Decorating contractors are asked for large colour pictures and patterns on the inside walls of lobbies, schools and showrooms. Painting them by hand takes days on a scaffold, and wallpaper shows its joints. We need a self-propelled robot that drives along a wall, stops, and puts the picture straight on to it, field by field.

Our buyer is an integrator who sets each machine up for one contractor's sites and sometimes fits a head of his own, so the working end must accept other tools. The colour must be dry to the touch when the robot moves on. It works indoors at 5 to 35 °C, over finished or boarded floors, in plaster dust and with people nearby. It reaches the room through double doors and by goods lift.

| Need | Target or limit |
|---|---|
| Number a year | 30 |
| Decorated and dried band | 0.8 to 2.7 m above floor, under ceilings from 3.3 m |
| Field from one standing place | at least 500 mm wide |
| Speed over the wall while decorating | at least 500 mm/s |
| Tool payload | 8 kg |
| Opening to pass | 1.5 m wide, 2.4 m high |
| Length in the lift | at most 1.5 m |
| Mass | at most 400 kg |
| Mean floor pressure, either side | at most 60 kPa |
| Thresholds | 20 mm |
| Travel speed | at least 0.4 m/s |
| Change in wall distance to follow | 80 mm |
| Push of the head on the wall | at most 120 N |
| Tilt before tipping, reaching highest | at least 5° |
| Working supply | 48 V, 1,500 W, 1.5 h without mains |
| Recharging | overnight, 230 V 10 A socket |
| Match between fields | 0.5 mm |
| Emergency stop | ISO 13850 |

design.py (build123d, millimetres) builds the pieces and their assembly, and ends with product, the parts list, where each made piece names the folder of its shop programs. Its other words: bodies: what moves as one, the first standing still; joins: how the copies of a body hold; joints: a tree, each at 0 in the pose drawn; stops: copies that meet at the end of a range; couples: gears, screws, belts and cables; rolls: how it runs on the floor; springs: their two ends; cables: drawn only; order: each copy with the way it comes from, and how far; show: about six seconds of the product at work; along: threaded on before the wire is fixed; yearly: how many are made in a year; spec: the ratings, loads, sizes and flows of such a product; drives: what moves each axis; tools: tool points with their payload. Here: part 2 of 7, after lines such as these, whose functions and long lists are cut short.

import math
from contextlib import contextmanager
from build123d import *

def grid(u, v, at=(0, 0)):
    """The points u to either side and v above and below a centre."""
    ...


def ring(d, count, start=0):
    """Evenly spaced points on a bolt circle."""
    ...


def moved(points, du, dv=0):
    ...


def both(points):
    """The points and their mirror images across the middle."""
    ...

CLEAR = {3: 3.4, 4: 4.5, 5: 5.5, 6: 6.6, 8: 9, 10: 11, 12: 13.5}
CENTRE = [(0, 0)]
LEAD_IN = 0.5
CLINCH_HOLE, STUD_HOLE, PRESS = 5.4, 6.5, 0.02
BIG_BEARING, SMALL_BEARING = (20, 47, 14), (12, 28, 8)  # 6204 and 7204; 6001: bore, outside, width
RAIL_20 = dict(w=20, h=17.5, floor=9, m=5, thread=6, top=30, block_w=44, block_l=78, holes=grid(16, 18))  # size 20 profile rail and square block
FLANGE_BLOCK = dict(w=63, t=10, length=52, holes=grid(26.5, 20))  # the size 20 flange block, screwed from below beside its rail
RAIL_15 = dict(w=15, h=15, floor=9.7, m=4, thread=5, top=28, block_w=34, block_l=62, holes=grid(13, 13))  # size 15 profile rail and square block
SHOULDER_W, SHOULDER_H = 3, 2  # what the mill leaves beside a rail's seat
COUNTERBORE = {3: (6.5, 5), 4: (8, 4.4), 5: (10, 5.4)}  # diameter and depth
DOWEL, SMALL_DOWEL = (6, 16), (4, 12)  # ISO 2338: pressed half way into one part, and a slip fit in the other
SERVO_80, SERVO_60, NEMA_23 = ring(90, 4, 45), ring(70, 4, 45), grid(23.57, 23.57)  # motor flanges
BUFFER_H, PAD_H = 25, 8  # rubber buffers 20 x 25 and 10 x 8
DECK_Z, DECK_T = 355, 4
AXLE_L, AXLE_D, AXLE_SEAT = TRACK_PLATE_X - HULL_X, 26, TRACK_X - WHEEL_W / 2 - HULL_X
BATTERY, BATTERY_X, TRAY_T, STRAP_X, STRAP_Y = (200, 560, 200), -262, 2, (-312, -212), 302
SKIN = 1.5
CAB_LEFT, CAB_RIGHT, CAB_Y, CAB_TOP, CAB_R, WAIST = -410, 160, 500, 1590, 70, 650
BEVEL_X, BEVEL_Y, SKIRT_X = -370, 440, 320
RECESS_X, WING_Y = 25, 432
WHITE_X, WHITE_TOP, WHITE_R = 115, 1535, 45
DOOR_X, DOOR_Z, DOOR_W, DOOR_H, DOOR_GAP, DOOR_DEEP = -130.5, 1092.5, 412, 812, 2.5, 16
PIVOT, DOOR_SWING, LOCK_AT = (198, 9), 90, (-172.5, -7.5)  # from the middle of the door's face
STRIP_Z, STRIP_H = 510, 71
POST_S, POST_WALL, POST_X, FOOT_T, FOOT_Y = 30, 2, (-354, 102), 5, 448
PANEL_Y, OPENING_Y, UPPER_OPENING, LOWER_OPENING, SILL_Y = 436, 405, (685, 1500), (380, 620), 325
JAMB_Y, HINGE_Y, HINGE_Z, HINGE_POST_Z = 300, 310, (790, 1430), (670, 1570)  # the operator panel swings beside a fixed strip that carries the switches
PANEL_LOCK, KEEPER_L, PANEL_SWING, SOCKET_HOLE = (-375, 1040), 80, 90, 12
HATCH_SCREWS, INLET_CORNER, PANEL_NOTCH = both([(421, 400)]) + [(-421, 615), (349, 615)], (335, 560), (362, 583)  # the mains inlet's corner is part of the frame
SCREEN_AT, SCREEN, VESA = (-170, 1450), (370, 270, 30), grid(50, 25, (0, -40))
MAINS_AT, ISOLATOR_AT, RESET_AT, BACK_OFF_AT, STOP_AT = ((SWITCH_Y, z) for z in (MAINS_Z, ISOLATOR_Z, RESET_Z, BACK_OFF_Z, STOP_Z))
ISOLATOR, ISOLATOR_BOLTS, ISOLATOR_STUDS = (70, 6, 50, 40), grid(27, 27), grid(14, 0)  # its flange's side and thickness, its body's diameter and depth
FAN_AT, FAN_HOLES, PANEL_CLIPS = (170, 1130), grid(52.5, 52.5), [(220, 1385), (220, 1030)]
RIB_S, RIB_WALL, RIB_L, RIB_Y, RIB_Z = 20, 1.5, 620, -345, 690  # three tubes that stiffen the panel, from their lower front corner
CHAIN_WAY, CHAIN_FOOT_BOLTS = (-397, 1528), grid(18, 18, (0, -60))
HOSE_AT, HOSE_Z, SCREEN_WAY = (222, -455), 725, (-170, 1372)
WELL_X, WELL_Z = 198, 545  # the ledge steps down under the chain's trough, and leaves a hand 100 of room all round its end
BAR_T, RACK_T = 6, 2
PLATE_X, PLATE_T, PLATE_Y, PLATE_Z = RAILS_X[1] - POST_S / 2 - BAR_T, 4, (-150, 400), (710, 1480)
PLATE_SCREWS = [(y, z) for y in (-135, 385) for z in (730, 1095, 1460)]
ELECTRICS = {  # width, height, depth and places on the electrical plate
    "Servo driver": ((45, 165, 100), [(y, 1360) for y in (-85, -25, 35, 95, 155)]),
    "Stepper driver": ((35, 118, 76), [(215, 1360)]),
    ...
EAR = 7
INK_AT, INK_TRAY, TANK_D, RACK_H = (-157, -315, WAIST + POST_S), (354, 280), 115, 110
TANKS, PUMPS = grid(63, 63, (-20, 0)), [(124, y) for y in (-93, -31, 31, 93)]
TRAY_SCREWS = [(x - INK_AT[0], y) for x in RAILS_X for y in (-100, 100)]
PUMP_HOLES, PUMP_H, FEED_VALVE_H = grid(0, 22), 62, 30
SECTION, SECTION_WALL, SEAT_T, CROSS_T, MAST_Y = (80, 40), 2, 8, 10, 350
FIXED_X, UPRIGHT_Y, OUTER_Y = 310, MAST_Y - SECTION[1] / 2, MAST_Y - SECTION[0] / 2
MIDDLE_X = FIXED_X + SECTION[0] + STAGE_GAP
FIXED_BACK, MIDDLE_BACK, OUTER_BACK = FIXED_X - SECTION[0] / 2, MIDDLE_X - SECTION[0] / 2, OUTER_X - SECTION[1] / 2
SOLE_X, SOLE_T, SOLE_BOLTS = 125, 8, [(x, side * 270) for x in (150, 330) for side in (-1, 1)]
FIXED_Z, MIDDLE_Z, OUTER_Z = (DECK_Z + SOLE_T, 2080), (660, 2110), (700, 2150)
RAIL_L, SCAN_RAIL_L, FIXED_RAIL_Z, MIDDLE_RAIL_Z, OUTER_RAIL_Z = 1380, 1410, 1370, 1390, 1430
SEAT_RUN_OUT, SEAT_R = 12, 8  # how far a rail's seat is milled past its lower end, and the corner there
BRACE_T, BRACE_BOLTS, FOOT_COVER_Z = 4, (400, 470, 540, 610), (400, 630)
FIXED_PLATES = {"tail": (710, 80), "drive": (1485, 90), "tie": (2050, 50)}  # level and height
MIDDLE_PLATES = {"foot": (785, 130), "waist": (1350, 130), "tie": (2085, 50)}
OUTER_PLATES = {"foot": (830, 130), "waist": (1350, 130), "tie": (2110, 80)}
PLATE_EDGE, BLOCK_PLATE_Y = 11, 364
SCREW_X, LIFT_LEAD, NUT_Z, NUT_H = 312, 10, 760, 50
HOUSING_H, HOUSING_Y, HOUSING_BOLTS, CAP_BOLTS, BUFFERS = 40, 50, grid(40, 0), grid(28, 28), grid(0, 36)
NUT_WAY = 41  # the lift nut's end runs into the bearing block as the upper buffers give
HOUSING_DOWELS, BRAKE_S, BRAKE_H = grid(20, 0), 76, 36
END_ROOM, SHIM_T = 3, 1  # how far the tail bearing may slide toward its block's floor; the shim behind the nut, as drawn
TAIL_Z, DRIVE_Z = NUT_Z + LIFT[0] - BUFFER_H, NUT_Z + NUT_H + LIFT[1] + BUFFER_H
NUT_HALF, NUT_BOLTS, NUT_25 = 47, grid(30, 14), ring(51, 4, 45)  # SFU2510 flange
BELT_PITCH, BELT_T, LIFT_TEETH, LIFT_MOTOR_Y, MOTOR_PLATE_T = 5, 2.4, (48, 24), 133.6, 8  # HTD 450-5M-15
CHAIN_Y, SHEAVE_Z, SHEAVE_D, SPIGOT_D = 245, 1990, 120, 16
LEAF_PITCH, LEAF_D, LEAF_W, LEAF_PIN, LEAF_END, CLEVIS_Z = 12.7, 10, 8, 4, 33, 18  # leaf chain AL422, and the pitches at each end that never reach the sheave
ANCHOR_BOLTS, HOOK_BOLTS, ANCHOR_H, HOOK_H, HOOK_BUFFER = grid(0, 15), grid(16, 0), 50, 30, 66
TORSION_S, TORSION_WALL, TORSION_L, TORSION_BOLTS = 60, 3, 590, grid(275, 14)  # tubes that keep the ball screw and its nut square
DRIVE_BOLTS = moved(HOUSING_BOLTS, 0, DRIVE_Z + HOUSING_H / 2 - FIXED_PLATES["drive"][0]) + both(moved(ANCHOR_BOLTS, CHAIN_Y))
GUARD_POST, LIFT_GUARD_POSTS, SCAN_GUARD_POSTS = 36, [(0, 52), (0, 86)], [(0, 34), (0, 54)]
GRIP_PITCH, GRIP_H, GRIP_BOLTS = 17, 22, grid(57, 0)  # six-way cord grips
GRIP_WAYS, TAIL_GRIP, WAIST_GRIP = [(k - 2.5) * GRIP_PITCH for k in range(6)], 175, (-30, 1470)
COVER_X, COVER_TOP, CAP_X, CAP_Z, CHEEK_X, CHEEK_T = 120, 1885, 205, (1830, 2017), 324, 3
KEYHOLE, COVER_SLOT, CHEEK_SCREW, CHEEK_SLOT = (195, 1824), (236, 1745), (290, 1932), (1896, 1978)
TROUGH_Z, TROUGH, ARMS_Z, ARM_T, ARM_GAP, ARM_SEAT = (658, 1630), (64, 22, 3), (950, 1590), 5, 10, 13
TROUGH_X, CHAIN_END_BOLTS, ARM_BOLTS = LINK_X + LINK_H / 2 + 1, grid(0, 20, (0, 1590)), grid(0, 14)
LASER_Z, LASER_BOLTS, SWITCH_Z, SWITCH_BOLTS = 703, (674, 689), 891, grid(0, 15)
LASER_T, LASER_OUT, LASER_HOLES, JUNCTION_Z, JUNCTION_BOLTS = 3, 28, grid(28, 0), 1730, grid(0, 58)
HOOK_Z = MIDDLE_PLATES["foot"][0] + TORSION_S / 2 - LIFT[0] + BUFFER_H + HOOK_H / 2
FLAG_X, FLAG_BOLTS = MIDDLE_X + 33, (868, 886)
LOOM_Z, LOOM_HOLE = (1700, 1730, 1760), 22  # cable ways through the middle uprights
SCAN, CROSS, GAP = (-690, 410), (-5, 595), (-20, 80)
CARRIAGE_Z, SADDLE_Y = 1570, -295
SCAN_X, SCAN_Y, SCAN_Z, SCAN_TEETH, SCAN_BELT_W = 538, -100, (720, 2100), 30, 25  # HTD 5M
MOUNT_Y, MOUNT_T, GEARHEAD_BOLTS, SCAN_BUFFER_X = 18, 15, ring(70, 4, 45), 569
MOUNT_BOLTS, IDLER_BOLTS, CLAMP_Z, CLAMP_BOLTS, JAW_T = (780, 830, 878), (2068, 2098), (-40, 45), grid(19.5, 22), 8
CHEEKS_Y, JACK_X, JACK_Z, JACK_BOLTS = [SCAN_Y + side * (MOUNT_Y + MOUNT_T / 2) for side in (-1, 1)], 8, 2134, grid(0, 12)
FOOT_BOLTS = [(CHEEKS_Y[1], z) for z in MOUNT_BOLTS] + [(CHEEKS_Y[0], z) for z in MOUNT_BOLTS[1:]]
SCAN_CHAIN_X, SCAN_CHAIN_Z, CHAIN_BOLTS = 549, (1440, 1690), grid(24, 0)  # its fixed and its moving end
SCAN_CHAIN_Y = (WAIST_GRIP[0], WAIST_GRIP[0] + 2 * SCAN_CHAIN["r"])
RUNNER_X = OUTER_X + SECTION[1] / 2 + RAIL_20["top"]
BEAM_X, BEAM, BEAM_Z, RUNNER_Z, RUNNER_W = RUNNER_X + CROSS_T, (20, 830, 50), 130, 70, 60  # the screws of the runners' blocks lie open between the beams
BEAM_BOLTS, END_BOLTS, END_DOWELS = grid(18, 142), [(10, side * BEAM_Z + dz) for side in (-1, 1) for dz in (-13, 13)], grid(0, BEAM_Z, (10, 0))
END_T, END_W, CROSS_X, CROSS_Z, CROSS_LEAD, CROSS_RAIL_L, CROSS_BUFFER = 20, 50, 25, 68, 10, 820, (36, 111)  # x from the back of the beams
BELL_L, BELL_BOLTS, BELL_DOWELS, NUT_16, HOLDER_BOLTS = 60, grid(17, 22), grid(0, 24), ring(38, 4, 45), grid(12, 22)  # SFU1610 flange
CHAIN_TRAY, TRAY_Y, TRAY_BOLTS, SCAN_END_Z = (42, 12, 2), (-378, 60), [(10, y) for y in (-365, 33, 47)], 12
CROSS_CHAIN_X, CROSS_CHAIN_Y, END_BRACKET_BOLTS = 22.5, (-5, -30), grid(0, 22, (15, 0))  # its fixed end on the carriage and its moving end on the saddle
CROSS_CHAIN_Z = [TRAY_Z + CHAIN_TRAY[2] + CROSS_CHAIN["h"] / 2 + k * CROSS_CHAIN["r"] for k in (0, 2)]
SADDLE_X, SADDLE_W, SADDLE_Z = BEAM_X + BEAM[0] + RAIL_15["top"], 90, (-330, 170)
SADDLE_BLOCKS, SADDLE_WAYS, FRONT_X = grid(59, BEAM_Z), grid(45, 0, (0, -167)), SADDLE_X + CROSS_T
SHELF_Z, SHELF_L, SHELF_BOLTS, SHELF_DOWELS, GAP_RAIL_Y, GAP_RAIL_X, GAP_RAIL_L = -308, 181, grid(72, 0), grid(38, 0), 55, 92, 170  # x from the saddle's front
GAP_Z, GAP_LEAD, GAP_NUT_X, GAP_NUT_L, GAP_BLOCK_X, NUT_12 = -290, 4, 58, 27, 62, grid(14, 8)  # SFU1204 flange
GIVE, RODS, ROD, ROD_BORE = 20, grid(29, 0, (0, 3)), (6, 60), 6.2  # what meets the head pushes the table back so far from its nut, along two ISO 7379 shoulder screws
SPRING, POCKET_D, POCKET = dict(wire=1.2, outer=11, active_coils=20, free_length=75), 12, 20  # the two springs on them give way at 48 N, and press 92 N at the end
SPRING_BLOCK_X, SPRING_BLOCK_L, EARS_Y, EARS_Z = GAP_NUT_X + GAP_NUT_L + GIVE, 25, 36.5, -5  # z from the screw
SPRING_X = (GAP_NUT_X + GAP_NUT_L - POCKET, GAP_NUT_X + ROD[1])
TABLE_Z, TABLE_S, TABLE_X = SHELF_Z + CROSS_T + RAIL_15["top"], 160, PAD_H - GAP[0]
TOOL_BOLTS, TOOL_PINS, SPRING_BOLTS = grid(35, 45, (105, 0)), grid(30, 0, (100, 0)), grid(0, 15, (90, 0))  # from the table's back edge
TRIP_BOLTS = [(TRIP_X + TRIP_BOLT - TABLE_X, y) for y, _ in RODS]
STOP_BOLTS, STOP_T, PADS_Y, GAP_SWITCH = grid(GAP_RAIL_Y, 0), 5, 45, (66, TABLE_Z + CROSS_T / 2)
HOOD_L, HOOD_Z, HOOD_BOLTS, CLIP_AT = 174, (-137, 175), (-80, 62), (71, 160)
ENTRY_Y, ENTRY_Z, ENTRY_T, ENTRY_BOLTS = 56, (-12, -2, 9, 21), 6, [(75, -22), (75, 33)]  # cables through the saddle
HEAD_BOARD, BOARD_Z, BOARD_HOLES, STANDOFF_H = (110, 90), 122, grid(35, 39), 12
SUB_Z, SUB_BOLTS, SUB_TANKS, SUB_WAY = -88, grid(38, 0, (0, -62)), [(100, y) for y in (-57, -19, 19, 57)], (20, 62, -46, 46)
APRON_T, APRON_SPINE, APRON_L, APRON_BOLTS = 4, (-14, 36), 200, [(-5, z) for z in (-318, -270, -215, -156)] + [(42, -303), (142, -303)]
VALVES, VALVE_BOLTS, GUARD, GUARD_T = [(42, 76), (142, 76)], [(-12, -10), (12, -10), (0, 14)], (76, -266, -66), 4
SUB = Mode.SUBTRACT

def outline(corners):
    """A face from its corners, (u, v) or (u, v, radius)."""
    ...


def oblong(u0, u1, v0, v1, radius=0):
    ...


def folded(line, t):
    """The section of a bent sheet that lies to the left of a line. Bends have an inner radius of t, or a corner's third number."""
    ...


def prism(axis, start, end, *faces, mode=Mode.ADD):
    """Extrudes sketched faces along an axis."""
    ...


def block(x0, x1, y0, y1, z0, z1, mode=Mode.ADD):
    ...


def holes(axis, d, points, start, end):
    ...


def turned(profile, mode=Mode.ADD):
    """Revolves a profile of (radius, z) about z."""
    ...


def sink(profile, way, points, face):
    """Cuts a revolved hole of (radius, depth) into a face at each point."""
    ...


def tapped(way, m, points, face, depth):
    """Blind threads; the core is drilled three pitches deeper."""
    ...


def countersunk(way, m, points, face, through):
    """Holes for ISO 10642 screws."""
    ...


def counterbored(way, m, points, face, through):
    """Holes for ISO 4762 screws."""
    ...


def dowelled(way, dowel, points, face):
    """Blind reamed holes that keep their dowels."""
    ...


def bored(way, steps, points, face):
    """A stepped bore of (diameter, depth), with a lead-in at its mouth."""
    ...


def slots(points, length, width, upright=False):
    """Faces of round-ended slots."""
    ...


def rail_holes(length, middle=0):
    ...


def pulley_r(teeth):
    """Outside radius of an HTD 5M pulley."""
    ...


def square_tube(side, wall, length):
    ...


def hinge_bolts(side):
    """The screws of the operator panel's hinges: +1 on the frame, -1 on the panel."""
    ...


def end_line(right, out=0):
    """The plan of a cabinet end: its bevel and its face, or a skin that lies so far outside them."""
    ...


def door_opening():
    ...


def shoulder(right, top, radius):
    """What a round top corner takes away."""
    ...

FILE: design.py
def make_wall_panel():
    right, top = CAB_RIGHT - SKIN, CAB_TOP - SKIN
    with BuildPart() as part:
        with BuildSketch(Plane.XY.offset(WAIST)):
            add(folded([(right, -WING_Y), (RECESS_X, -WING_Y), (RECESS_X, WING_Y), (right, WING_Y)], SKIN))
        extrude(amount=top - WAIST)
        prism("y", -CAB_Y, CAB_Y, *shoulder(right, top, CAB_R - SKIN).faces(), mode=SUB)
        holes("x", 54, [CHAIN_WAY], RECESS_X - SKIN, RECESS_X)
        holes("x", CLEAR[5], moved(CHAIN_FOOT_BOLTS, *CHAIN_WAY), RECESS_X - SKIN, RECESS_X)
    return part.part


def make_ledge():
    end, post = CAB_Y - SKIN, POST_X[1] + POST_S / 2 + 1
    rear, front = ([(RECESS_X - SKIN, WING_Y + 10), (post, WING_Y + 10, 2), (post, end), (right, end, corner), (right, MAST_Y + 3), (COVER_X - 2, MAST_Y + 3, 2)]
                   for right, corner in ((SKIRT_X - SKIN, 2), (WELL_X, 0)))
    with BuildPart() as part:
        with BuildSketch():
            add(outline(rear + [(x, -y, *r) for x, y, *r in front[::-1]]))
        extrude(amount=SKIN)
    return part.part


def make_trough_well():
    """A floor and two walls: the step in the ledge under the chain's trough."""
    left, right, near, far, low, top, corner = WELL_X - SKIN, SKIRT_X - SKIN, SKIN - CAB_Y, SKIN - MAST_Y - 3, WELL_Z - SKIN, WAIST - SKIN, 2 * SKIN + 0.5
    with BuildPart() as part:
        prism("y", near, far - corner, folded([(left, top), (left, low), (right, low)], SKIN))
        prism("x", left + corner, right, folded([(near, low), (far, low), (far, top)], SKIN))
        prism("z", low, WELL_Z, outline([(right - 2, near), (right, near), (right, near + 2)]), mode=SUB)
        holes("z", 30, [HOSE_AT], low, WELL_Z)
    return part.part


def make_side_frame():
    (low, high), (y, z) = LOWER_OPENING, INLET_CORNER
    with BuildPart() as part:
        with BuildSketch(Plane.YZ):
            add(oblong(1 - BEVEL_Y, BEVEL_Y - 1, DECK_Z, CAB_TOP))
            add(oblong(-OPENING_Y, JAMB_Y, *UPPER_OPENING, 10), mode=SUB)
            add(outline([(*corner, 10) for corner in ((-OPENING_Y, low), (OPENING_Y, low), (OPENING_Y, z), (y, z), (y, high), (-OPENING_Y, high))]), mode=SUB)
            add(oblong(-SILL_Y, SILL_Y, DECK_Z, low), mode=SUB)  # the battery's way out
        extrude(amount=SKIN)
        holes("x", CLINCH_HOLE, HATCH_SCREWS, 0, SKIN)
        holes("x", 22.3, [MAINS_AT, RESET_AT, BACK_OFF_AT, STOP_AT], 0, SKIN)
        holes("x", ISOLATOR[2] + 1, [ISOLATOR_AT], 0, SKIN)
        holes("x", CLEAR[4], moved(ISOLATOR_BOLTS, *ISOLATOR_AT) + hinge_bolts(1), 0, SKIN)
    return part.part


def make_front_surround():
    with BuildPart() as part:
        with BuildSketch(Plane.XY.offset(WAIST + 2)):
            add(folded(end_line(WHITE_X, SKIN), SKIN))
        extrude(amount=WHITE_TOP - WAIST - 2)
        prism("y", -CAB_Y - SKIN, -CAB_Y, door_opening(), *shoulder(WHITE_X, WHITE_TOP, WHITE_R).faces(), mode=SUB)
    return part.part


def make_rear_surround():
    with BuildPart() as part:
        add(make_front_surround())
        mirror(about=Plane.XZ, mode=Mode.REPLACE)
    return part.part


def make_door():
    w, h, corner = DOOR_W / 2, DOOR_H / 2, 2 * SKIN + 0.5
    with BuildPart() as part:
        prism("z", corner - h, h - corner, folded([(-w, DOOR_DEEP), (-w, 0), (w, 0), (w, DOOR_DEEP)], SKIN))
        prism("x", corner - w, w - corner, folded([(DOOR_DEEP, h), (0, h), (0, -h), (DOOR_DEEP, -h)], SKIN))
        holes("z", 5.25, [PIVOT], -h, h)
        holes("y", 19.2, [LOCK_AT], 0, SKIN)
    return part.part


def make_end_strip():
    """The rubbing strip round the skirt."""
    with BuildPart() as part:
        with BuildSketch():
            add(folded(end_line(CAB_RIGHT, SKIN), SKIN))
        extrude(amount=STRIP_H / 2, both=True)
    return part.part


def make_side_strip():
    with BuildPart() as part:
        with BuildSketch(Plane.YZ):
            RectangleRounded(2 * PANEL_Y, STRIP_H, 2)
        extrude(amount=SKIN)
    return part.part


def make_operator_panel():
    with BuildPart() as part:
        with BuildSketch(Plane.YZ):
            add(oblong(-PANEL_Y, HINGE_Y - 2, WAIST + 2, WHITE_TOP, 3))
            with Locations(FAN_AT), GridLocations(0, 9, 1, 10):
                SlotOverall(90, 5, mode=SUB)
        extrude(amount=SKIN)
        holes("x", CLEAR[4], hinge_bolts(-1) + PANEL_CLIPS + moved(VESA, *SCREEN_AT) + moved(FAN_HOLES, *FAN_AT), 0, SKIN)
        holes("x", 22.3, [SCREEN_WAY], 0, SKIN)
        holes("x", 19.2, [PANEL_LOCK], 0, SKIN)
    return part.part


def make_panel_rib():
    return square_tube(RIB_S, RIB_WALL, RIB_L)


def make_battery_panel():
    with BuildPart() as part:
        with BuildSketch(Plane.YZ):
            low, high, (y, z) = DECK_Z + 4, WAIST - 3, PANEL_NOTCH
            add(outline([(*corner, 3) for corner in ((-PANEL_Y, low), (PANEL_Y, low), (PANEL_Y, z), (y, z), (y, high), (-PANEL_Y, high))]))
            with Locations((0, DECK_Z + 85)), GridLocations(640, 12, 2, 6):
                SlotOverall(120, 5, mode=SUB)
        extrude(amount=SKIN)
        holes("x", CLEAR[4], HATCH_SCREWS, 0, SKIN)
    return part.part


def ears(name):
    """The two fixing holes of each copy of an electrical unit."""
    (_, height, _), places = ELECTRICS[name]
    return [p for at in places for p in grid(0, height / 2 + EAR, at)]


def make_electrical_plate():
    with BuildPart() as part:
        with BuildSketch(Plane.YZ):
            add(oblong(*PLATE_Y, *PLATE_Z, 5))
            for name in ("Charger", "Print controller", "Motion controller", "Converter"):  # air behind the larger units
                (w, h, _), places = ELECTRICS[name]
                with Locations(*places):
                    RectangleRounded(w - 30, h - 30, 12, mode=SUB)
        extrude(amount=PLATE_T)
        holes("x", CLEAR[6], PLATE_SCREWS, 0, PLATE_T)
        holes("x", 4, [p for name in ELECTRICS for p in ears(name)], 0, PLATE_T)
    return part.part


def make_ink_tray():  # the sealant in its corners and under its screws is left out
    w, h, lip, corner = INK_TRAY[0] / 2 + 2, INK_TRAY[1] / 2, 16, 2 * SKIN + 0.5
    with BuildPart() as part:
        prism("y", corner - h, h - corner, folded([(-w, lip), (-w, 0), (w, 0), (w, lip)], SKIN))
        prism("x", corner - w, w - corner, folded([(-h, lip), (-h, 0), (h, 0), (h, lip)], SKIN))
        holes("z", CLEAR[4], TRAY_SCREWS, 0, SKIN)
    return part.part


def make_ink_rack():
    t, side = RACK_T, [(148, RACK_H), (148, 0), (INK_TRAY[0] / 2 - 1, 0)]
    with BuildPart() as part:
        with BuildSketch(Plane.XZ):
            add(folded([(-x, z) for x, z in side[::-1]] + side, t))
        extrude(amount=INK_TRAY[1] / 2 - 10, both=True)
        holes("z", TANK_D + 1, TANKS, RACK_H, RACK_H + t)
        holes("z", CLEAR[4], [p for at in PUMPS for p in moved(PUMP_HOLES, *at)], RACK_H, RACK_H + t)
        holes("z", CLEAR[4], TRAY_SCREWS, 0, t)
    return part.part


# ================================================================ mast
def mast_section():
    """The 40 x 80 extrusion: four 8 mm T-slots, three hollows, and a thick seat in the middle of each face."""
    w, h, wall = SECTION[0] / 2, SECTION[1] / 2, SECTION_WALL
    with BuildSketch() as sketch:
        RectangleRounded(*SECTION, 2)
        for u, v in grid(1, 1):
            slot = [(16, h), (16, h - wall), (12, h - wall), (12, 12), (28, 12), (28, h - wall), (24, h - wall), (24, h)]
            add(outline([(u * a, v * b) for a, b in slot]), mode=SUB)
        middle = [(18.8, 9.8), (9.8, 9.8), (9.8, h - SEAT_T)]
        half = middle + [(-a, b) for a, b in middle[::-1]]
        add(outline(half + [(-a, -b) for a, b in half]), mode=SUB)
        end = [(21.2, 9.8), (30.2, 9.8), (30.2, h - wall), (w - wall, h - wall), (w - wall, 7), (w - SEAT_T, 7)]
        for u in (-1, 1):
            add(outline([(u * a, b) for a, b in end] + [(u * a, -b) for a, b in end[::-1]]), mode=SUB)
    return sketch.sketch


def plate_bolts(height):
    return height / 2 - PLATE_EDGE


def levels(heights, base):
    return [(0, z - base) for z in heights]


def rail_seat(ends, rail_z, length):
    """Where the mill takes the raised land off an upright: from this level to the top."""
    return rail_z - length / 2 - SEAT_RUN_OUT - ends[0]


def upright(ends, rail_z, plates, turn=0, length=RAIL_L):
    """An upright with a milled seat and shoulder for its rail in front, and threads and dowels for its cross plates behind."""
    half, side, top, low = SECTION[1 if turn else 0] / 2, RAIL_20["w"] / 2, ends[1] - ends[0], rail_seat(ends, rail_z, length)
    with BuildPart() as part:
        with BuildSketch():
            add(mast_section(), rotation=turn)
            add(oblong(half, half + SHOULDER_H, -side, side + SHOULDER_W))
        extrude(amount=top)
        prism("x", half, half + SHOULDER_H, outline([(-2 * side, low), (side, low, SEAT_R), (side, top), (-2 * side, top)]), mode=SUB)
        holes("x", 5, levels(rail_holes(length, rail_z), ends[0]), half - SEAT_T, half)
        holes("x", 6, levels([z + k * plate_bolts(h) for z, h in plates.values() for k in (-1, 1)], ends[0]), -half, SEAT_T - half)
        holes("x", DOWEL[0] - PRESS, levels([z for z, _ in plates.values()], ends[0]), -half, SEAT_T - half)
    return part.part


def side_taps(m, heights, base):
    """Threads in both side seats, so that one upright serves either side."""
    half = SECTION[1] / 2
    holes("y", m, levels(heights, base), -half, SEAT_T - half)
    holes("y", m, levels(heights, base), half - SEAT_T, half)


def make_fixed_upright():
    with BuildPart() as part:
        add(upright(FIXED_Z, FIXED_RAIL_Z, FIXED_PLATES))
        side_taps(8, BRACE_BOLTS, FIXED_Z[0])
        holes("x", 5, levels(FOOT_COVER_Z, FIXED_Z[0]), SECTION[0] / 2 - SEAT_T, SECTION[0] / 2 + SHOULDER_H)
    return part.part


def make_middle_upright():
    half = SECTION[1] / 2
    with BuildPart() as part:
        add(upright(MIDDLE_Z, MIDDLE_RAIL_Z, MIDDLE_PLATES))
        side_taps(5, [*LASER_BOLTS, *(z + dz for z in ARMS_Z for _, dz in ARM_BOLTS)], MIDDLE_Z[0])
        side_taps(4, [SWITCH_Z + dz for _, dz in SWITCH_BOLTS] + [JUNCTION_Z + dz for _, dz in JUNCTION_BOLTS], MIDDLE_Z[0])
        holes("y", SPIGOT_D, levels([SHEAVE_Z], MIDDLE_Z[0]), -half, half)
        holes("y", LOOM_HOLE, levels(LOOM_Z, MIDDLE_Z[0]), -half, half)
    return part.part


def make_outer_upright():
    return upright(OUTER_Z, OUTER_RAIL_Z, OUTER_PLATES, 90, SCAN_RAIL_L)


def cross_plate(height, bolts_y, waist=0, blocks=False):
    """A plate across the back of a stage, with or without a waist and the threads for two guide blocks."""
    end, h = BLOCK_PLATE_Y if blocks else MAST_Y, height / 2
    quarter = [(end, h, 4)] + ([(285, h, 10), (240, waist / 2, 30)] if waist else [])
    half = quarter + [(-y, z, r) for y, z, r in quarter[::-1]]
    with BuildPart() as part:
        with BuildSketch(Plane.YZ):
            add(outline(half + [(-y, -z, r) for y, z, r in half]))
        extrude(amount=CROSS_T)
        holes("x", CLEAR[6], grid(bolts_y, plate_bolts(height)), 0, CROSS_T)
        holes("x", DOWEL[0] + PRESS, grid(bolts_y, 0), 0, CROSS_T)
        if blocks:
            holes("x", 5, both(moved(FLANGE_BLOCK["holes"], UPRIGHT_Y)), 0, CROSS_T)
    return part.part


def cover_taps():
    tapped("+y", 4, [(CROSS_T / 2, 0)], MAST_Y, 10)
    tapped("-y", 4, [(CROSS_T / 2, 0)], -MAST_Y, 10)


def make_tail_plate():
    level, height = FIXED_PLATES["tail"]
    with BuildPart() as part:
        add(cross_plate(height, UPRIGHT_Y, 50))
        holes("x", CLEAR[8], moved(HOUSING_BOLTS, 0, TAIL_Z - HOUSING_H / 2 - level), 0, CROSS_T)
        holes("x", 5, moved(GRIP_BOLTS, TAIL_GRIP), 0, CROSS_T)
        cover_taps()
    return part.part


def make_drive_plate():
    level, height = FIXED_PLATES["drive"]
    with BuildPart() as part:
        add(cross_plate(height, UPRIGHT_Y, 70))
        holes("x", CLEAR[8], DRIVE_BOLTS, 0, CROSS_T)
        holes("x", DOWEL[0] + PRESS, moved(HOUSING_DOWELS, 0, DRIVE_Z + HOUSING_H / 2 - level), 0, CROSS_T)
        cover_taps()
    return part.part


def torsion_tube(bolts, side):
    """Along z. Its screws clamp the wall on one side, and go in through the other."""
    half, points = TORSION_S / 2, [(-z, y + TORSION_L / 2) for y, z in bolts]
    with BuildPart() as part:
        add(square_tube(TORSION_S, TORSION_WALL, TORSION_L))
        holes("x", CLEAR[8], points, 0, side * half)
        holes("x", 15, points, 0, -side * half)
    return part.part


def make_drive_tube():
    return torsion_tube(DRIVE_BOLTS, 1)


def make_foot_tube():
    return torsion_tube(NUT_BOLTS + TORSION_BOLTS, -1)


def make_tie_plate():
    return cross_plate(FIXED_PLATES["tie"][1], UPRIGHT_Y, 30)


def make_middle_foot_plate():
    level, height = MIDDLE_PLATES["foot"]
    with BuildPart() as part:
        add(cross_plate(height, UPRIGHT_Y, 64, True))
        holes("x", CLEAR[8], moved(NUT_BOLTS, 0, NUT_Z + NUT_H / 2 - level), 0, CROSS_T)
        holes("x", 8, TORSION_BOLTS, 0, CROSS_T)
    return part.part


def make_middle_waist_plate():
    return cross_plate(MIDDLE_PLATES["waist"][1], UPRIGHT_Y, 40, True)


def make_outer_foot_plate():
    level, height = OUTER_PLATES["foot"]
    with BuildPart() as part:
        add(cross_plate(height, OUTER_Y, 0, True))
        prism("x", 0, CROSS_T, oblong(-35, 200, -35, 35, 20), oblong(-210, -155, -35, 35, 20), mode=SUB)
        holes("x", CLEAR[8], moved(FOOT_BOLTS, 0, -level), 0, CROSS_T)
        holes("x", CLEAR[6], both(moved(HOOK_BOLTS, CHAIN_Y, HOOK_Z - level)), 0, CROSS_T)
        tapped("-y", 4, [(CROSS_T / 2, z - level) for z in FLAG_BOLTS], -BLOCK_PLATE_Y, 10)
    return part.part


def make_outer_waist_plate():
    (level, height), (y, z) = OUTER_PLATES["waist"], WAIST_GRIP
    with BuildPart() as part:
        add(cross_plate(height, OUTER_Y, 50, True))
        prism("x", 0, CROSS_T, outline([(y - 20, 0), (y + 20, 0), (y + 20, z - level - 12, 10), (y + 66, z - level - 12, 4), (y + 66, z - level + 12, 4),
                                        (y - 66, z - level + 12, 4), (y - 66, z - level - 12, 4), (y - 20, z - level - 12, 10)]))  # keeps the carriage's energy chain above the scan motor
        holes("x", 5, moved(GRIP_BOLTS + CHAIN_BOLTS, y, z - level), 0, CROSS_T)
    return part.part


def make_outer_tie_plate():
    level, height = OUTER_PLATES["tie"]
    with BuildPart() as part:
        add(cross_plate(height, OUTER_Y))
        prism("x", 0, CROSS_T, oblong(SCAN_Y - 42, SCAN_Y + 42, IDLER_BOLTS[0] - 16 - level, 0, 8))
        prism("x", 0, CROSS_T, oblong(SCAN_Y - 42, SCAN_Y + 42, JACK_Z - level, height, 3), mode=SUB)
        prism("x", 0, CROSS_T, *slots([(y, z - level) for y in CHEEKS_Y for z in IDLER_BOLTS], 14, 7.2, True), mode=SUB)  # belt tension
        tapped("+z", 5, moved(JACK_BOLTS, CROSS_T / 2, SCAN_Y), JACK_Z - level, 12)
    return part.part


def make_jack_plate():
    """Two screws through it draw up the idler, and so tension the scan belt and set its tracking."""
    with BuildPart() as part:
        with BuildSketch():
            add(oblong(-CROSS_T, JACK_X + 10, -36, 36, 3))
        extrude(amount=CROSS_T)
        holes("z", CLEAR[5], moved(JACK_BOLTS, -CROSS_T / 2), 0, CROSS_T)
        holes("z", CLEAR[6], [(JACK_X, y - SCAN_Y) for y in CHEEKS_Y], 0, CROSS_T)
    return part.part


def make_home_flag():
    with BuildPart() as part:
        with BuildSketch(Plane.XY.offset(FLAG_BOLTS[0] - 8)):
            add(folded([(OUTER_BACK + 2, -BLOCK_PLATE_Y), (FLAG_X + TRAY_T, -BLOCK_PLATE_Y), (FLAG_X + TRAY_T, -MAST_Y - 2)], TRAY_T))
        extrude(amount=44)
        holes("y", CLEAR[4], [(OUTER_BACK - CROSS_T / 2, z) for z in FLAG_BOLTS], -BLOCK_PLATE_Y - TRAY_T, -BLOCK_PLATE_Y)
    return part.part


def make_sole():
    with BuildPart() as part:
        with BuildSketch():
            add(oblong(SOLE_X, FIXED_X + SECTION[0] / 2, -MAST_Y, MAST_Y, 3))
            add(oblong(SOLE_X + 25, FIXED_X + 15, -240, 240, 20), mode=SUB)
        extrude(amount=SOLE_T)
        holes("z", CLEAR[12], SOLE_BOLTS, 0, SOLE_T)
    return part.part


def make_brace():
    back, front, top = SOLE_X + 8 - FIXED_X, 32, BRACE_BOLTS[-1] + 25 - FIXED_Z[0]
    with BuildPart() as part:
        with BuildSketch(Plane.XZ):
            add(outline([(back, 0), (front, 0), (front, top, 5), (-30, top, 10), (back, 25, 10)]))
            add(outline([(back + 50, 35, 8), (-35, 35, 8), (-35, top - 75, 8)]), mode=SUB)
        extrude(amount=BRACE_T / 2, both=True)
        holes("y", CLEAR[8], levels(BRACE_BOLTS, FIXED_Z[0]), -BRACE_T, BRACE_T)
    return part.part


def make_foot_cover():
    with BuildPart() as part:
        with BuildSketch(Plane.YZ):
            add(oblong(-MAST_Y, MAST_Y, DECK_Z + 2, WAIST, 3))
        extrude(amount=SKIN)
        holes("x", CLEAR[5], both([(UPRIGHT_Y, z) for z in FOOT_COVER_Z]), 0, SKIN)
    return part.part


def screw_housing(seat, deep, way=40):
    back = FIXED_BACK - SCREW_X
    with BuildPart() as part:
        with BuildSketch():
            add(outline([(back, -HOUSING_Y), (38, -HOUSING_Y, 8), (38, HOUSING_Y, 8), (back, HOUSING_Y)]))
        extrude(amount=HOUSING_H)
        bored("+z", [(seat, deep), (way, HOUSING_H)], CENTRE, HOUSING_H)
        tapped("+z", 5, CAP_BOLTS, HOUSING_H, 12)
        tapped("-z", 6, BUFFERS, 0, 12)
        tapped("-x", 8, moved(HOUSING_BOLTS, 0, HOUSING_H / 2), back, 18)
    return part.part


def make_bearing_block():
    """The fixed end: it alone locates the lift screw, and sits on the drive plate by a round and a diamond dowel."""
    with BuildPart() as part:
        add(screw_housing(BIG_BEARING[1] - PRESS, 2 * BIG_BEARING[2], NUT_WAY))
        dowelled("-x", DOWEL, moved(HOUSING_DOWELS, 0, HOUSING_H / 2), FIXED_BACK - SCREW_X)
    return part.part


def make_tail_block():
    """The floating end: the bearing slides in it, and it is screwed tight where the nut, run down to it, has set it."""
    return screw_housing(BIG_BEARING[1] + PRESS, 2 * BIG_BEARING[2] + END_ROOM)


def make_motor_plate():
    with BuildPart() as part:
        with BuildSketch():
            add(oblong(-41, 41, -HOUSING_Y, LIFT_MOTOR_Y + 46, 6))
            with Locations((0, LIFT_MOTOR_Y)):
                SlotCenterToCenter(4, 70.4, rotation=90, mode=SUB)  # belt tension
                with Locations(*SERVO_80):
                    SlotCenterToCenter(4, CLEAR[6], rotation=90, mode=SUB)
        extrude(amount=MOTOR_PLATE_T)
        holes("z", 40, CENTRE, 0, MOTOR_PLATE_T)
        holes("z", CLEAR[5], CAP_BOLTS, 0, MOTOR_PLATE_T)
        holes("z", 4, LIFT_GUARD_POSTS, 0, MOTOR_PLATE_T)
    return part.part


def make_lift_guard():
    half, near, far, low, corner = 45, -46, LIFT_MOTOR_Y + 43, 4 - GUARD_POST, 2 * SKIN + 0.5
    with BuildPart() as part:
        prism("y", near + corner, far - corner, folded([(half, low), (half, SKIN), (-half, SKIN), (-half, low)], SKIN))
        prism("x", corner - half, half - corner, folded([(far, low), (far, SKIN), (near, SKIN), (near, low)], SKIN))
        holes("z", CLEAR[4], LIFT_GUARD_POSTS, 0, SKIN)
    return part.part


def make_nut_bracket():
    front, half = MIDDLE_BACK - CROSS_T - SHIM_T - SCREW_X, NUT_HALF
    with BuildPart() as part:
        with BuildSketch():
            add(outline([(-33, -half, 15), (front, -half), (front, half), (-33, half, 15)]))
        extrude(amount=NUT_H)
        bored("-z", [(40.05, NUT_H)], CENTRE, 0)
        tapped("-z", 6, NUT_25, 0, 15)
        tapped("+x", 8, moved(NUT_BOLTS, 0, NUT_H / 2), front, 18)
    return part.part


def make_nut_shim():
    """Cut from the sheet that fills the gap behind the nut bracket once the middle stage runs on its rails."""
    with BuildPart() as part:
        with BuildSketch(Plane.YZ):
            RectangleRounded(2 * NUT_HALF, NUT_H, 3)
        extrude(amount=SHIM_T)
        holes("x", CLEAR[8], NUT_BOLTS, 0, SHIM_T)
    return part.part


def make_sheave():
    floor, rim, half = (SHEAVE_D - LEAF_D) / 2, SHEAVE_D / 2 + 3, 9
    with BuildPart() as part:
        turned([(0, -half), (rim, -half), (rim, -6), (floor, -6), (floor, 6), (rim, 6), (rim, half), (0, half)])
        bored("+z", [(BIG_BEARING[1] - PRESS, half + BIG_BEARING[2] / 2), (41, 2 * half)], CENTRE, half)
        holes("z", 20, ring(78, 8), -half, half)
    return part.part


def make_sheave_axle():
    seat, r = MAST_Y - SECTION[1] - CHAIN_Y - BIG_BEARING[2] / 2, BIG_BEARING[0] / 2 - 0.005
    end, start, spigot = seat + BIG_BEARING[2] - 0.2, 0.2 - SECTION[1], SPIGOT_D / 2 - 0.015  # the spigot is borne in both walls of the upright
    with BuildPart() as part:
        turned([(0, start), (spigot - LEAD_IN, start), (spigot, start + LEAD_IN), (spigot, 0), (AXLE_D / 2, 0), (AXLE_D / 2, seat),
                (r, seat), (r, end - LEAD_IN), (r - LEAD_IN, end), (0, end)])
        tapped("-z", 10, CENTRE, start, 26)
        tapped("+z", 12, CENTRE, end, 26)
    return part.part

def make_chain_anchor():
    reach, half = MIDDLE_X - SHEAVE_D / 2 - FIXED_BACK, ANCHOR_H / 2
    with BuildPart() as part:
        with BuildSketch(Plane.XZ):
            add(outline([(0, -half), (30, -half, 5), (reach - 14, 0, 10), (reach + 8, 0), (reach + 8, half), (0, half)]))
        extrude(amount=10, both=True)
        holes("z", CLEAR[8], [(reach, 0)], 0, half)
        tapped("-x", 8, ANCHOR_BOLTS, 0, 18)
    return part.part


def make_chain_hook():
    """Hangs the outer stage on a leaf chain; a buffer under its nose is that stage's lower stop."""
    reach, nose = OUTER_BACK - CROSS_T - MIDDLE_X - SHEAVE_D / 2, HOOK_BUFFER + 10
    with BuildPart() as part:
        with BuildSketch():
            add(outline([(0, -24), (0, 24), (-24, 24, 6), (-nose, 8, 6), (-nose, -8, 6), (-24, -24, 6)]))
        extrude(amount=HOOK_H / 2, both=True)
        holes("z", CLEAR[8], [(-reach, 0)], -HOOK_H / 2, HOOK_H / 2)
        tapped("+x", 6, HOOK_BOLTS, 0, 17)
        tapped("-z", 6, [(-HOOK_BUFFER, 0)], -HOOK_H / 2, 12)
    return part.part


def make_mast_housing():
    with BuildPart() as part:
        with BuildSketch(Plane.XY.offset(WAIST + 2)):
            add(folded([(FIXED_BACK, -MAST_Y), (COVER_X + SKIN, -MAST_Y), (COVER_X + SKIN, MAST_Y), (FIXED_BACK, MAST_Y)], SKIN))
        extrude(amount=COVER_TOP - WAIST - 2)
        x, z = KEYHOLE
        keyhole = outline([(x - 11, z - 16, 8), (x + 11, z - 16, 8), (x + 3, z + 16, 2), (x - 3, z + 16, 2)])
        prism("y", -CAB_Y, CAB_Y, oblong(CAP_X + 4, FIXED_X, CAP_Z[0], CAP_Z[1]), keyhole, *slots([COVER_SLOT], 66, 10, True), mode=SUB)
        holes("y", CLEAR[4], [(FIXED_BACK - CROSS_T / 2, FIXED_PLATES[name][0]) for name in ("tail", "drive")], -CAB_Y, CAB_Y)
        prism("x", COVER_X, COVER_X + SKIN, *(oblong(-290, 290, z, z + 380, 30) for z in (WAIST + 50, WAIST + 470)), mode=SUB)  # where the cabinet covers it
    return part.part


def make_mast_cap():
    back, top = CAP_X + 8, CAP_Z[1] - 4
    with BuildPart() as part:
        with BuildSketch(Plane.XZ):
            add(folded([(FIXED_BACK - CROSS_T - 1, top), (back, top, 20), (back, COVER_TOP), (COVER_X + SKIN, COVER_TOP)], SKIN))
        extrude(amount=MAST_Y, both=True)
    return part.part


def make_cap_cheek():
    left, slot_z = CAP_X + 4, CHEEK_SLOT
    with BuildPart() as part:
        with BuildSketch(Plane.XZ):
            add(outline([(left, CAP_Z[0]), (CHEEK_X, CAP_Z[0], 4), (CHEEK_X, CAP_Z[1], 32), (left, CAP_Z[1], 24)]))
            x = left + 8
            add(outline([(x, slot_z[0], 6), (x + 22, slot_z[0], 2), (x + 22, slot_z[0] + 5, 2), (x + 7, slot_z[0] + 5, 2), (x + 7, slot_z[1], 3), (x, slot_z[1], 3)]), mode=SUB)
        extrude(amount=CHEEK_T / 2, both=True)
        holes("y", CLEAR[5], [CHEEK_SCREW], -CHEEK_T, CHEEK_T)
    return part.part


def make_trough():
    (w, h, wall), length = TROUGH, TROUGH_Z[1] - TROUGH_Z[0]
    with BuildPart() as part:
        with BuildSketch():
            add(oblong(-w / 2, w / 2, 0, h))
            add(oblong(wall - w / 2, w / 2 - wall, wall, h), mode=SUB)
        extrude(amount=length)
        holes("y", CLEAR[5], moved(CHAIN_END_BOLTS, 0, -TROUGH_Z[0]), 0, wall)
        holes("x", CLEAR[4], [(ARM_SEAT, z + dz - TROUGH_Z[0]) for z in ARMS_Z for _, dz in ARM_BOLTS], -w / 2, wall - w / 2)
    return part.part


def make_trough_arm():
    reach = TROUGH_X + ARM_SEAT - MIDDLE_X
    with BuildPart() as part:
        with BuildSketch(Plane.XZ):
            add(oblong(reach - 10, 12, -24, 24, 5))
        extrude(amount=ARM_T)
        holes("y", CLEAR[5], ARM_BOLTS, -ARM_T, 0)
        countersunk("+y", 4, moved(ARM_BOLTS, reach), 0, ARM_T)
    return part.part


def make_laser_bracket():
    t, low = LASER_T, MIDDLE_Z[0] - LASER_Z
    with BuildPart() as part:
        with BuildSketch(Plane.YZ):
            add(folded([(-46, low), (0, low), (0, 0), (-46, 0)], t))
        extrude(amount=48, both=True)
        holes("y", CLEAR[5], levels(LASER_BOLTS, LASER_Z), -t, 0)
        holes("z", CLEAR[4], moved(LASER_HOLES, 0, -LASER_OUT), -t, 0)
        holes("z", 20.3, [(0, -LASER_OUT)], low, 0)
        holes("z", 10, moved(LASER_HOLES, 0, -LASER_OUT), low, low + t)  # ways for the driver
    return part.part


# ================================================================ carriage
def stop_outline():
    """What the scan mount and the stop block share, from the drive pulley: a seat for a buffer, and a leg up the foot plate."""
    top, leg = CARRIAGE_Z + CLAMP_Z[0] + SCAN[0] - BUFFER_H - SCAN_Z[0], MOUNT_BOLTS[-1] + 12 - SCAN_Z[0]
    return top, [(40, top, 3), (0, top, 10), (0, leg, 6), (OUTER_BACK - SCAN_X, leg)]


def make_scan_mount():
    back, (top, upper) = OUTER_BACK - SCAN_X, stop_outline()
    with BuildPart() as part:
        with BuildSketch(Plane.XZ):
            add(outline([(-40, -40, 10), (40, -40, 10), *upper, (back, 38, 5), (-40, 38, 3)]))
        extrude(amount=-MOUNT_T)
        bored("+y", [(60, 4), (36, MOUNT_T)], CENTRE, MOUNT_T)
        holes("y", CLEAR[6], GEARHEAD_BOLTS, 0, MOUNT_T)
        holes("y", 4, SCAN_GUARD_POSTS, 0, MOUNT_T)
        tapped("-x", 8, [(MOUNT_T / 2, z - SCAN_Z[0]) for z in MOUNT_BOLTS], back, 17)
        tapped("+z", 6, [(SCAN_BUFFER_X - SCAN_X, MOUNT_T / 2)], top, 12)
    return part.part


def make_stop_block():
    """Carries the carriage's second lower buffer, on the other side of the belt."""
    back, (top, upper), low = OUTER_BACK - SCAN_X, stop_outline(), SCAN_GUARD_POSTS[1][1] + 12
    with BuildPart() as part:
        with BuildSketch(Plane.XZ):
            add(outline([(back, low), (40, low, 6), *upper]))
        extrude(amount=-MOUNT_T)
        tapped("-x", 8, [(MOUNT_T / 2, z - SCAN_Z[0]) for z in MOUNT_BOLTS[1:]], back, 17)
        tapped("+z", 6, [(SCAN_BUFFER_X - SCAN_X, MOUNT_T / 2)], top, 12)
    return part.part


def make_scan_guard():
    half, high, deep, corner = 38, 42, GUARD_POST - 3, 2 * SKIN + 0.5
    with BuildPart() as part:
        prism("z", corner - half, high, folded([(-half, deep), (-half, -SKIN), (half, -SKIN), (half, deep)], SKIN))
        prism("x", corner - half, half - corner, folded([(-SKIN, high), (-SKIN, -half), (deep, -half)], SKIN))
        prism("y", -SKIN, 0, oblong(-26, half - corner, 0, SCAN_GUARD_POSTS[1][1] + 10, 5))
        holes("y", CLEAR[4], SCAN_GUARD_POSTS, -SKIN, 0)
    return part.part


def make_idler_block():
    back, low = OUTER_BACK - SCAN_X, CARRIAGE_Z + CLAMP_Z[1] + SCAN[1] + BUFFER_H - SCAN_Z[1]
    top = JACK_Z - 6 - SCAN_Z[1]
    with BuildPart() as part:
        with BuildSketch(Plane.XZ):
            add(outline([(back, low), (39, low, 3), (39, top, 25), (back, top)]))
        extrude(amount=-MOUNT_T)
        holes("y", 10.2, CENTRE, 0, MOUNT_T)
        tapped("+z", 6, [(back + JACK_X, MOUNT_T / 2)], top, 14)
        tapped("-x", 6, [(MOUNT_T / 2, z - SCAN_Z[1]) for z in IDLER_BOLTS], back, 12)
        tapped("-z", 6, [(SCAN_BUFFER_X - SCAN_X, MOUNT_T / 2)], low, 12)
    return part.part


def runner(hole, points):
    """An upright plate behind the two beams."""
    with BuildPart() as part:
        with BuildSketch(Plane.YZ):
            RectangleRounded(RUNNER_W, 2 * BEAM_Z + BEAM[2], 4)
        extrude(amount=CROSS_T)
        countersunk("-x", 6, BEAM_BOLTS, 0, CROSS_T)
        hole("+x", 5, points, CROSS_T, CROSS_T)
    return part.part


def make_runner_plate():
    return runner(counterbored, [p for side in (-1, 1) for p in moved(RAIL_20["holes"], 0, side * RUNNER_Z)])


def make_belt_carrier():
    return runner(countersunk, CLAMP_BOLTS)


def make_belt_clamp():
    t = RUNNER_X - SCAN_X - pulley_r(SCAN_TEETH) - BELT_T
    with BuildPart() as part:
        with BuildSketch(Plane.YZ):
            add(oblong(-38, 38, *CLAMP_Z, 2))
        extrude(amount=-t)
        holes("x", CLEAR[5], CLAMP_BOLTS, -t, 0)
    return part.part


def make_beam():
    """Its face is milled down to the rail's seat, beside a shoulder, and its ends are milled square."""
    (t, length, h), seat = BEAM, -RAIL_15["w"] / 2
    with BuildPart() as part:
        with BuildSketch(Plane.XZ):
            add(oblong(0, t, -h / 2, h / 2))
            add(oblong(t, t + SHOULDER_H, seat - SHOULDER_W, seat))
        extrude(amount=length / 2, both=True)
        tapped("+x", 4, [(y, 0) for y in rail_holes(CROSS_RAIL_L)], t, 10)
        tapped("-x", 6, [(y + dy, side * (z - BEAM_Z)) for y in (-OUTER_Y, SCAN_Y, OUTER_Y) for dy, z in BEAM_BOLTS if z > 0 for side in (-1, 1)], 0, 12)
        tapped("-x", 5, moved(CHAIN_BOLTS, SCAN_CHAIN_Y[1], SCAN_END_Z), 0, 11)
        tapped("+z", 4, TRAY_BOLTS, h / 2, 10)
        for way, face in (("+y", length / 2), ("-y", -length / 2)):
            tapped(way, 6, moved(END_BOLTS[2:], 0, -BEAM_Z), face, 14)
            dowelled(way, DOWEL, moved(END_DOWELS[1:], 0, -BEAM_Z), face)
    return part.part


def make_chain_tray():
    """Along z, from its rear end. The cross slide's energy chain lies down in it."""
    w, h, wall = CHAIN_TRAY
    with BuildPart() as part:
        with BuildSketch():
            add(oblong(-w / 2, w / 2, 0, h))
            add(oblong(wall - w / 2, w / 2 - wall, wall, h), mode=SUB)
        extrude(amount=TRAY_Y[1] - TRAY_Y[0])
        holes("y", CLEAR[4], [(x - CROSS_CHAIN_X, TRAY_Y[1] - y) for x, y in TRAY_BOLTS], 0, wall)
    return part.part


def beam_end(screw_z, seat):
    """Its outer face looks along +y."""
    with BuildPart() as part:
        with BuildSketch(Plane.XZ):
            h = BEAM_Z + BEAM[2] / 2
            add(outline([(0, -h), (END_W, -h, 12), (END_W, h, 12), (0, h)]))
        extrude(amount=-END_T)
        bored("+y", seat, [(CROSS_X, screw_z)], END_T)
        holes("y", CLEAR[6], END_BOLTS, 0, END_T)
        holes("y", DOWEL[0] + PRESS, END_DOWELS, 0, END_T)
        holes("y", 6, grid(0, CROSS_BUFFER[1], (CROSS_BUFFER[0], 0)), 0, END_T)
    return part.part


def make_beam_end():
    """The near one; it goes on turned over. The screw's bearing slides in its plain bore."""
    return beam_end(-CROSS_Z, [(SMALL_BEARING[1] + PRESS, END_T)])


def make_motor_end():
    with BuildPart() as part:
        add(beam_end(CROSS_Z, [(SMALL_BEARING[1] - PRESS, 2 * SMALL_BEARING[2]), (23, END_T)]))
        holes("y", CLEAR[5], moved(BELL_BOLTS, CROSS_X, CROSS_Z), 0, END_T)
        holes("y", SMALL_DOWEL[0] + PRESS, moved(BELL_DOWELS, CROSS_X, CROSS_Z), 0, END_T)
    return part.part


def make_end_guard():
    """Shields the pinch between the saddle and the end of the beams."""
    reach, low, high = GUARD
    with BuildPart() as part:
        with BuildSketch(Plane.XZ):
            add(outline([(0, low, 4), (reach, low, reach - 6), (reach, high, reach - 6), (0, high, 4)]))
        extrude(amount=GUARD_T / 2, both=True)
        holes("y", CLEAR[6], END_BOLTS[:2], -GUARD_T, GUARD_T)
    return part.part


def make_motor_bell():
    with BuildPart() as part:
        with BuildSketch(Plane.XZ):
            RectangleRounded(60, 60, 3)
        extrude(amount=-BELL_L)
        bored("+y", [(50, 4), (34, BELL_L - 10), (24, BELL_L)], CENTRE, BELL_L)
        tapped("+y", 5, SERVO_60, BELL_L, 12)
        tapped("-y", 5, BELL_BOLTS, 0, 12)
        dowelled("-y", SMALL_DOWEL, BELL_DOWELS, 0)
        holes("z", 8, [(0, 20), (0, 38)], 0, 30)  # ways to the coupling's screws
    return part.part


def make_cross_nut_holder():
    front = SADDLE_X - BEAM_X - CROSS_X
    with BuildPart() as part:
        with BuildSketch(Plane.XZ):
            add(outline([(-21, -29, 6), (front, -29), (front, 29), (-21, 29, 6)]))
        extrude(amount=20, both=True)
        bored("+y", [(28.6, 40)], CENTRE, 20)  # the nut centres itself on the screw before its flange is tightened
        tapped("+y", 5, NUT_16, 20, 12)
        tapped("+x", 5, HOLDER_BOLTS, front, 12)
    return part.part


def make_saddle():
    with BuildPart() as part:
        with BuildSketch(Plane.YZ):
            add(oblong(-SADDLE_W, SADDLE_W, *SADDLE_Z, 3))
            add(slots(SADDLE_WAYS, 30, 18), mode=SUB)
            add(oblong(ENTRY_Y - 13, ENTRY_Y + 9, ENTRY_Z[0] - 8, ENTRY_Z[-1] + 10, 8), mode=SUB)
        extrude(amount=CROSS_T)
        counterbored("+x", 4, [p for at in SADDLE_BLOCKS for p in moved(RAIL_15["holes"], *at)], CROSS_T, CROSS_T)
        holes("x", CLEAR[5], moved(HOLDER_BOLTS, 0, CROSS_Z) + moved(SHELF_BOLTS, 0, SHELF_Z + CROSS_T / 2), 0, CROSS_T)
        holes("x", SMALL_DOWEL[0] + PRESS, moved(SHELF_DOWELS, 0, SHELF_Z + CROSS_T / 2), 0, CROSS_T)
        holes("x", 38.3, [(0, GAP_Z)], 0, CROSS_T)
        holes("x", 8.5, [GAP_SWITCH], 0, CROSS_T)
        holes("x", CLEAR[4], moved(NEMA_23, 0, GAP_Z) + moved(END_BRACKET_BOLTS, CROSS_CHAIN_Y[1], CROSS_CHAIN_Z[1]), 0, CROSS_T)
        holes("x", 4, grid(PADS_Y, 0, (0, TABLE_Z + CROSS_T / 2)) + SUB_BOLTS + ENTRY_BOLTS, 0, CROSS_T)
        holes("x", 3, moved(BOARD_HOLES, 0, BOARD_Z), 0, CROSS_T)
        for way, face in (("+y", SADDLE_W), ("-y", -SADDLE_W)):
            tapped(way, 4, [(CROSS_T / 2, z) for z in (*HOOD_BOLTS, *(z for _, z in APRON_BOLTS[:4]))], face, 10)
    return part.part


def make_shelf():
    """Its top is milled down to the rails' seats, beside a shoulder for each, and its back edge is milled square."""
    seat = GAP_RAIL_Y - RAIL_15["w"] / 2
    with BuildPart() as part:
        with BuildSketch():
            add(oblong(0, SHELF_L, -SADDLE_W, SADDLE_W))
            add(oblong(12, SHELF_L - 14, -25, 25, 5), mode=SUB)
        extrude(amount=CROSS_T)
        for side in (-1, 1):
            block(0, SHELF_L, *sorted((side * (seat - SHOULDER_W), side * seat)), CROSS_T, CROSS_T + SHOULDER_H)
        holes("z", 4, [(x, side * GAP_RAIL_Y) for x in rail_holes(GAP_RAIL_L, GAP_RAIL_X) for side in (-1, 1)], 0, CROSS_T)
        tapped("-x", 5, moved(SHELF_BOLTS, 0, CROSS_T / 2), 0, 12)
        dowelled("-x", SMALL_DOWEL, moved(SHELF_DOWELS, 0, CROSS_T / 2), 0)
        tapped("+x", 4, moved(STOP_BOLTS, 0, CROSS_T / 2), SHELF_L, 10)
        for way, face in (("+y", SADDLE_W), ("-y", -SADDLE_W)):
            tapped(way, 4, [(x, CROSS_T / 2) for x, _ in APRON_BOLTS[4:]], face, 10)
    return part.part


def make_stop_plate():
    with BuildPart() as part:
        with BuildSketch(Plane.YZ):
            add(oblong(-70, 70, -2, 37, 4))
            add(oblong(-EARS_Y - 2.5, EARS_Y + 2.5, CROSS_T, 50, 2), mode=SUB)  # the spring block's way
        extrude(amount=STOP_T)
        holes("x", CLEAR[4], moved(STOP_BOLTS, 0, CROSS_T / 2), 0, STOP_T)
        holes("x", 4, grid(GAP_RAIL_Y, 0, (0, 31)), 0, STOP_T)
    return part.part


def make_gap_nut_holder():
    """Its ears slide on the two shoulder screws, seat the springs, and are the steel target of the two trip switches."""
    half = [(21, -17, 5), (21, EARS_Z, 4.5), (EARS_Y, EARS_Z, 2), (EARS_Y, TABLE_Z - GAP_Z - 1, 2)]
    with BuildPart() as part:
        with BuildSketch(Plane.YZ):
            add(outline(half + [(-y, z, r) for y, z, r in half[::-1]]))
        extrude(amount=GAP_NUT_L)
        bored("-x", [(22.05, GAP_NUT_L)], CENTRE, 0)
        tapped("-x", 4, NUT_12, 0, 10)
        sink([(POCKET_D / 2, 0), (POCKET_D / 2, POCKET), (ROD_BORE / 2, POCKET), (ROD_BORE / 2, GAP_NUT_L)], "+x", RODS, GAP_NUT_L)
    return part.part


def make_spring_block():
    """Hangs under the table, astride the gap screw; the shoulder screws are screwed into the floors of its pockets."""
    top, pocket = TABLE_Z - GAP_Z, SPRING_X[1] - SPRING_BLOCK_X
    half = [(8, 8, 7), (8, EARS_Z), (EARS_Y, EARS_Z, 2), (EARS_Y, top)]
    with BuildPart() as part:
        with BuildSketch(Plane.YZ):
            add(outline(half + [(-y, z, *r) for y, z, *r in half[::-1]]))
        extrude(amount=SPRING_BLOCK_L)
        sink([(POCKET_D / 2, 0), (POCKET_D / 2, pocket), (2.5, pocket), (2.5, SPRING_BLOCK_L)], "-x", RODS, 0)
        tapped("+z", 4, moved(SPRING_BOLTS, TABLE_X - SPRING_BLOCK_X), top, 8)
    return part.part


def make_guard_spring():
    return stack((SPRING["outer"], 0, SPRING_X[1] - SPRING_X[0]), bore=SPRING["outer"] - 2 * SPRING["wire"])


def both_rails(x):
    """The screws of the gap slide's two blocks."""
    return [p for side in (-1, 1) for p in moved(RAIL_15["holes"], x, side * GAP_RAIL_Y)]


def make_table():
    with BuildPart() as part:
        with BuildSketch():
            add(oblong(0, TABLE_S, -TABLE_S / 2, TABLE_S / 2, 3))
        extrude(amount=CROSS_T)
        countersunk("+z", 4, SPRING_BOLTS, CROSS_T, CROSS_T)
        countersunk("+z", 3, TRIP_BOLTS, CROSS_T, CROSS_T)
        counterbored("+z", 4, both_rails(GAP_BLOCK_X - TABLE_X), CROSS_T, CROSS_T)
        holes("z", 6, TOOL_BOLTS, 0, CROSS_T)
        sink([(COUNTERBORE[4][0] / 2, 0), (COUNTERBORE[4][0] / 2, COUNTERBORE[4][1]), ((DOWEL[0] - PRESS) / 2, COUNTERBORE[4][1]), ((DOWEL[0] - PRESS) / 2, CROSS_T)], "+z", TOOL_PINS, CROSS_T)
    return part.part
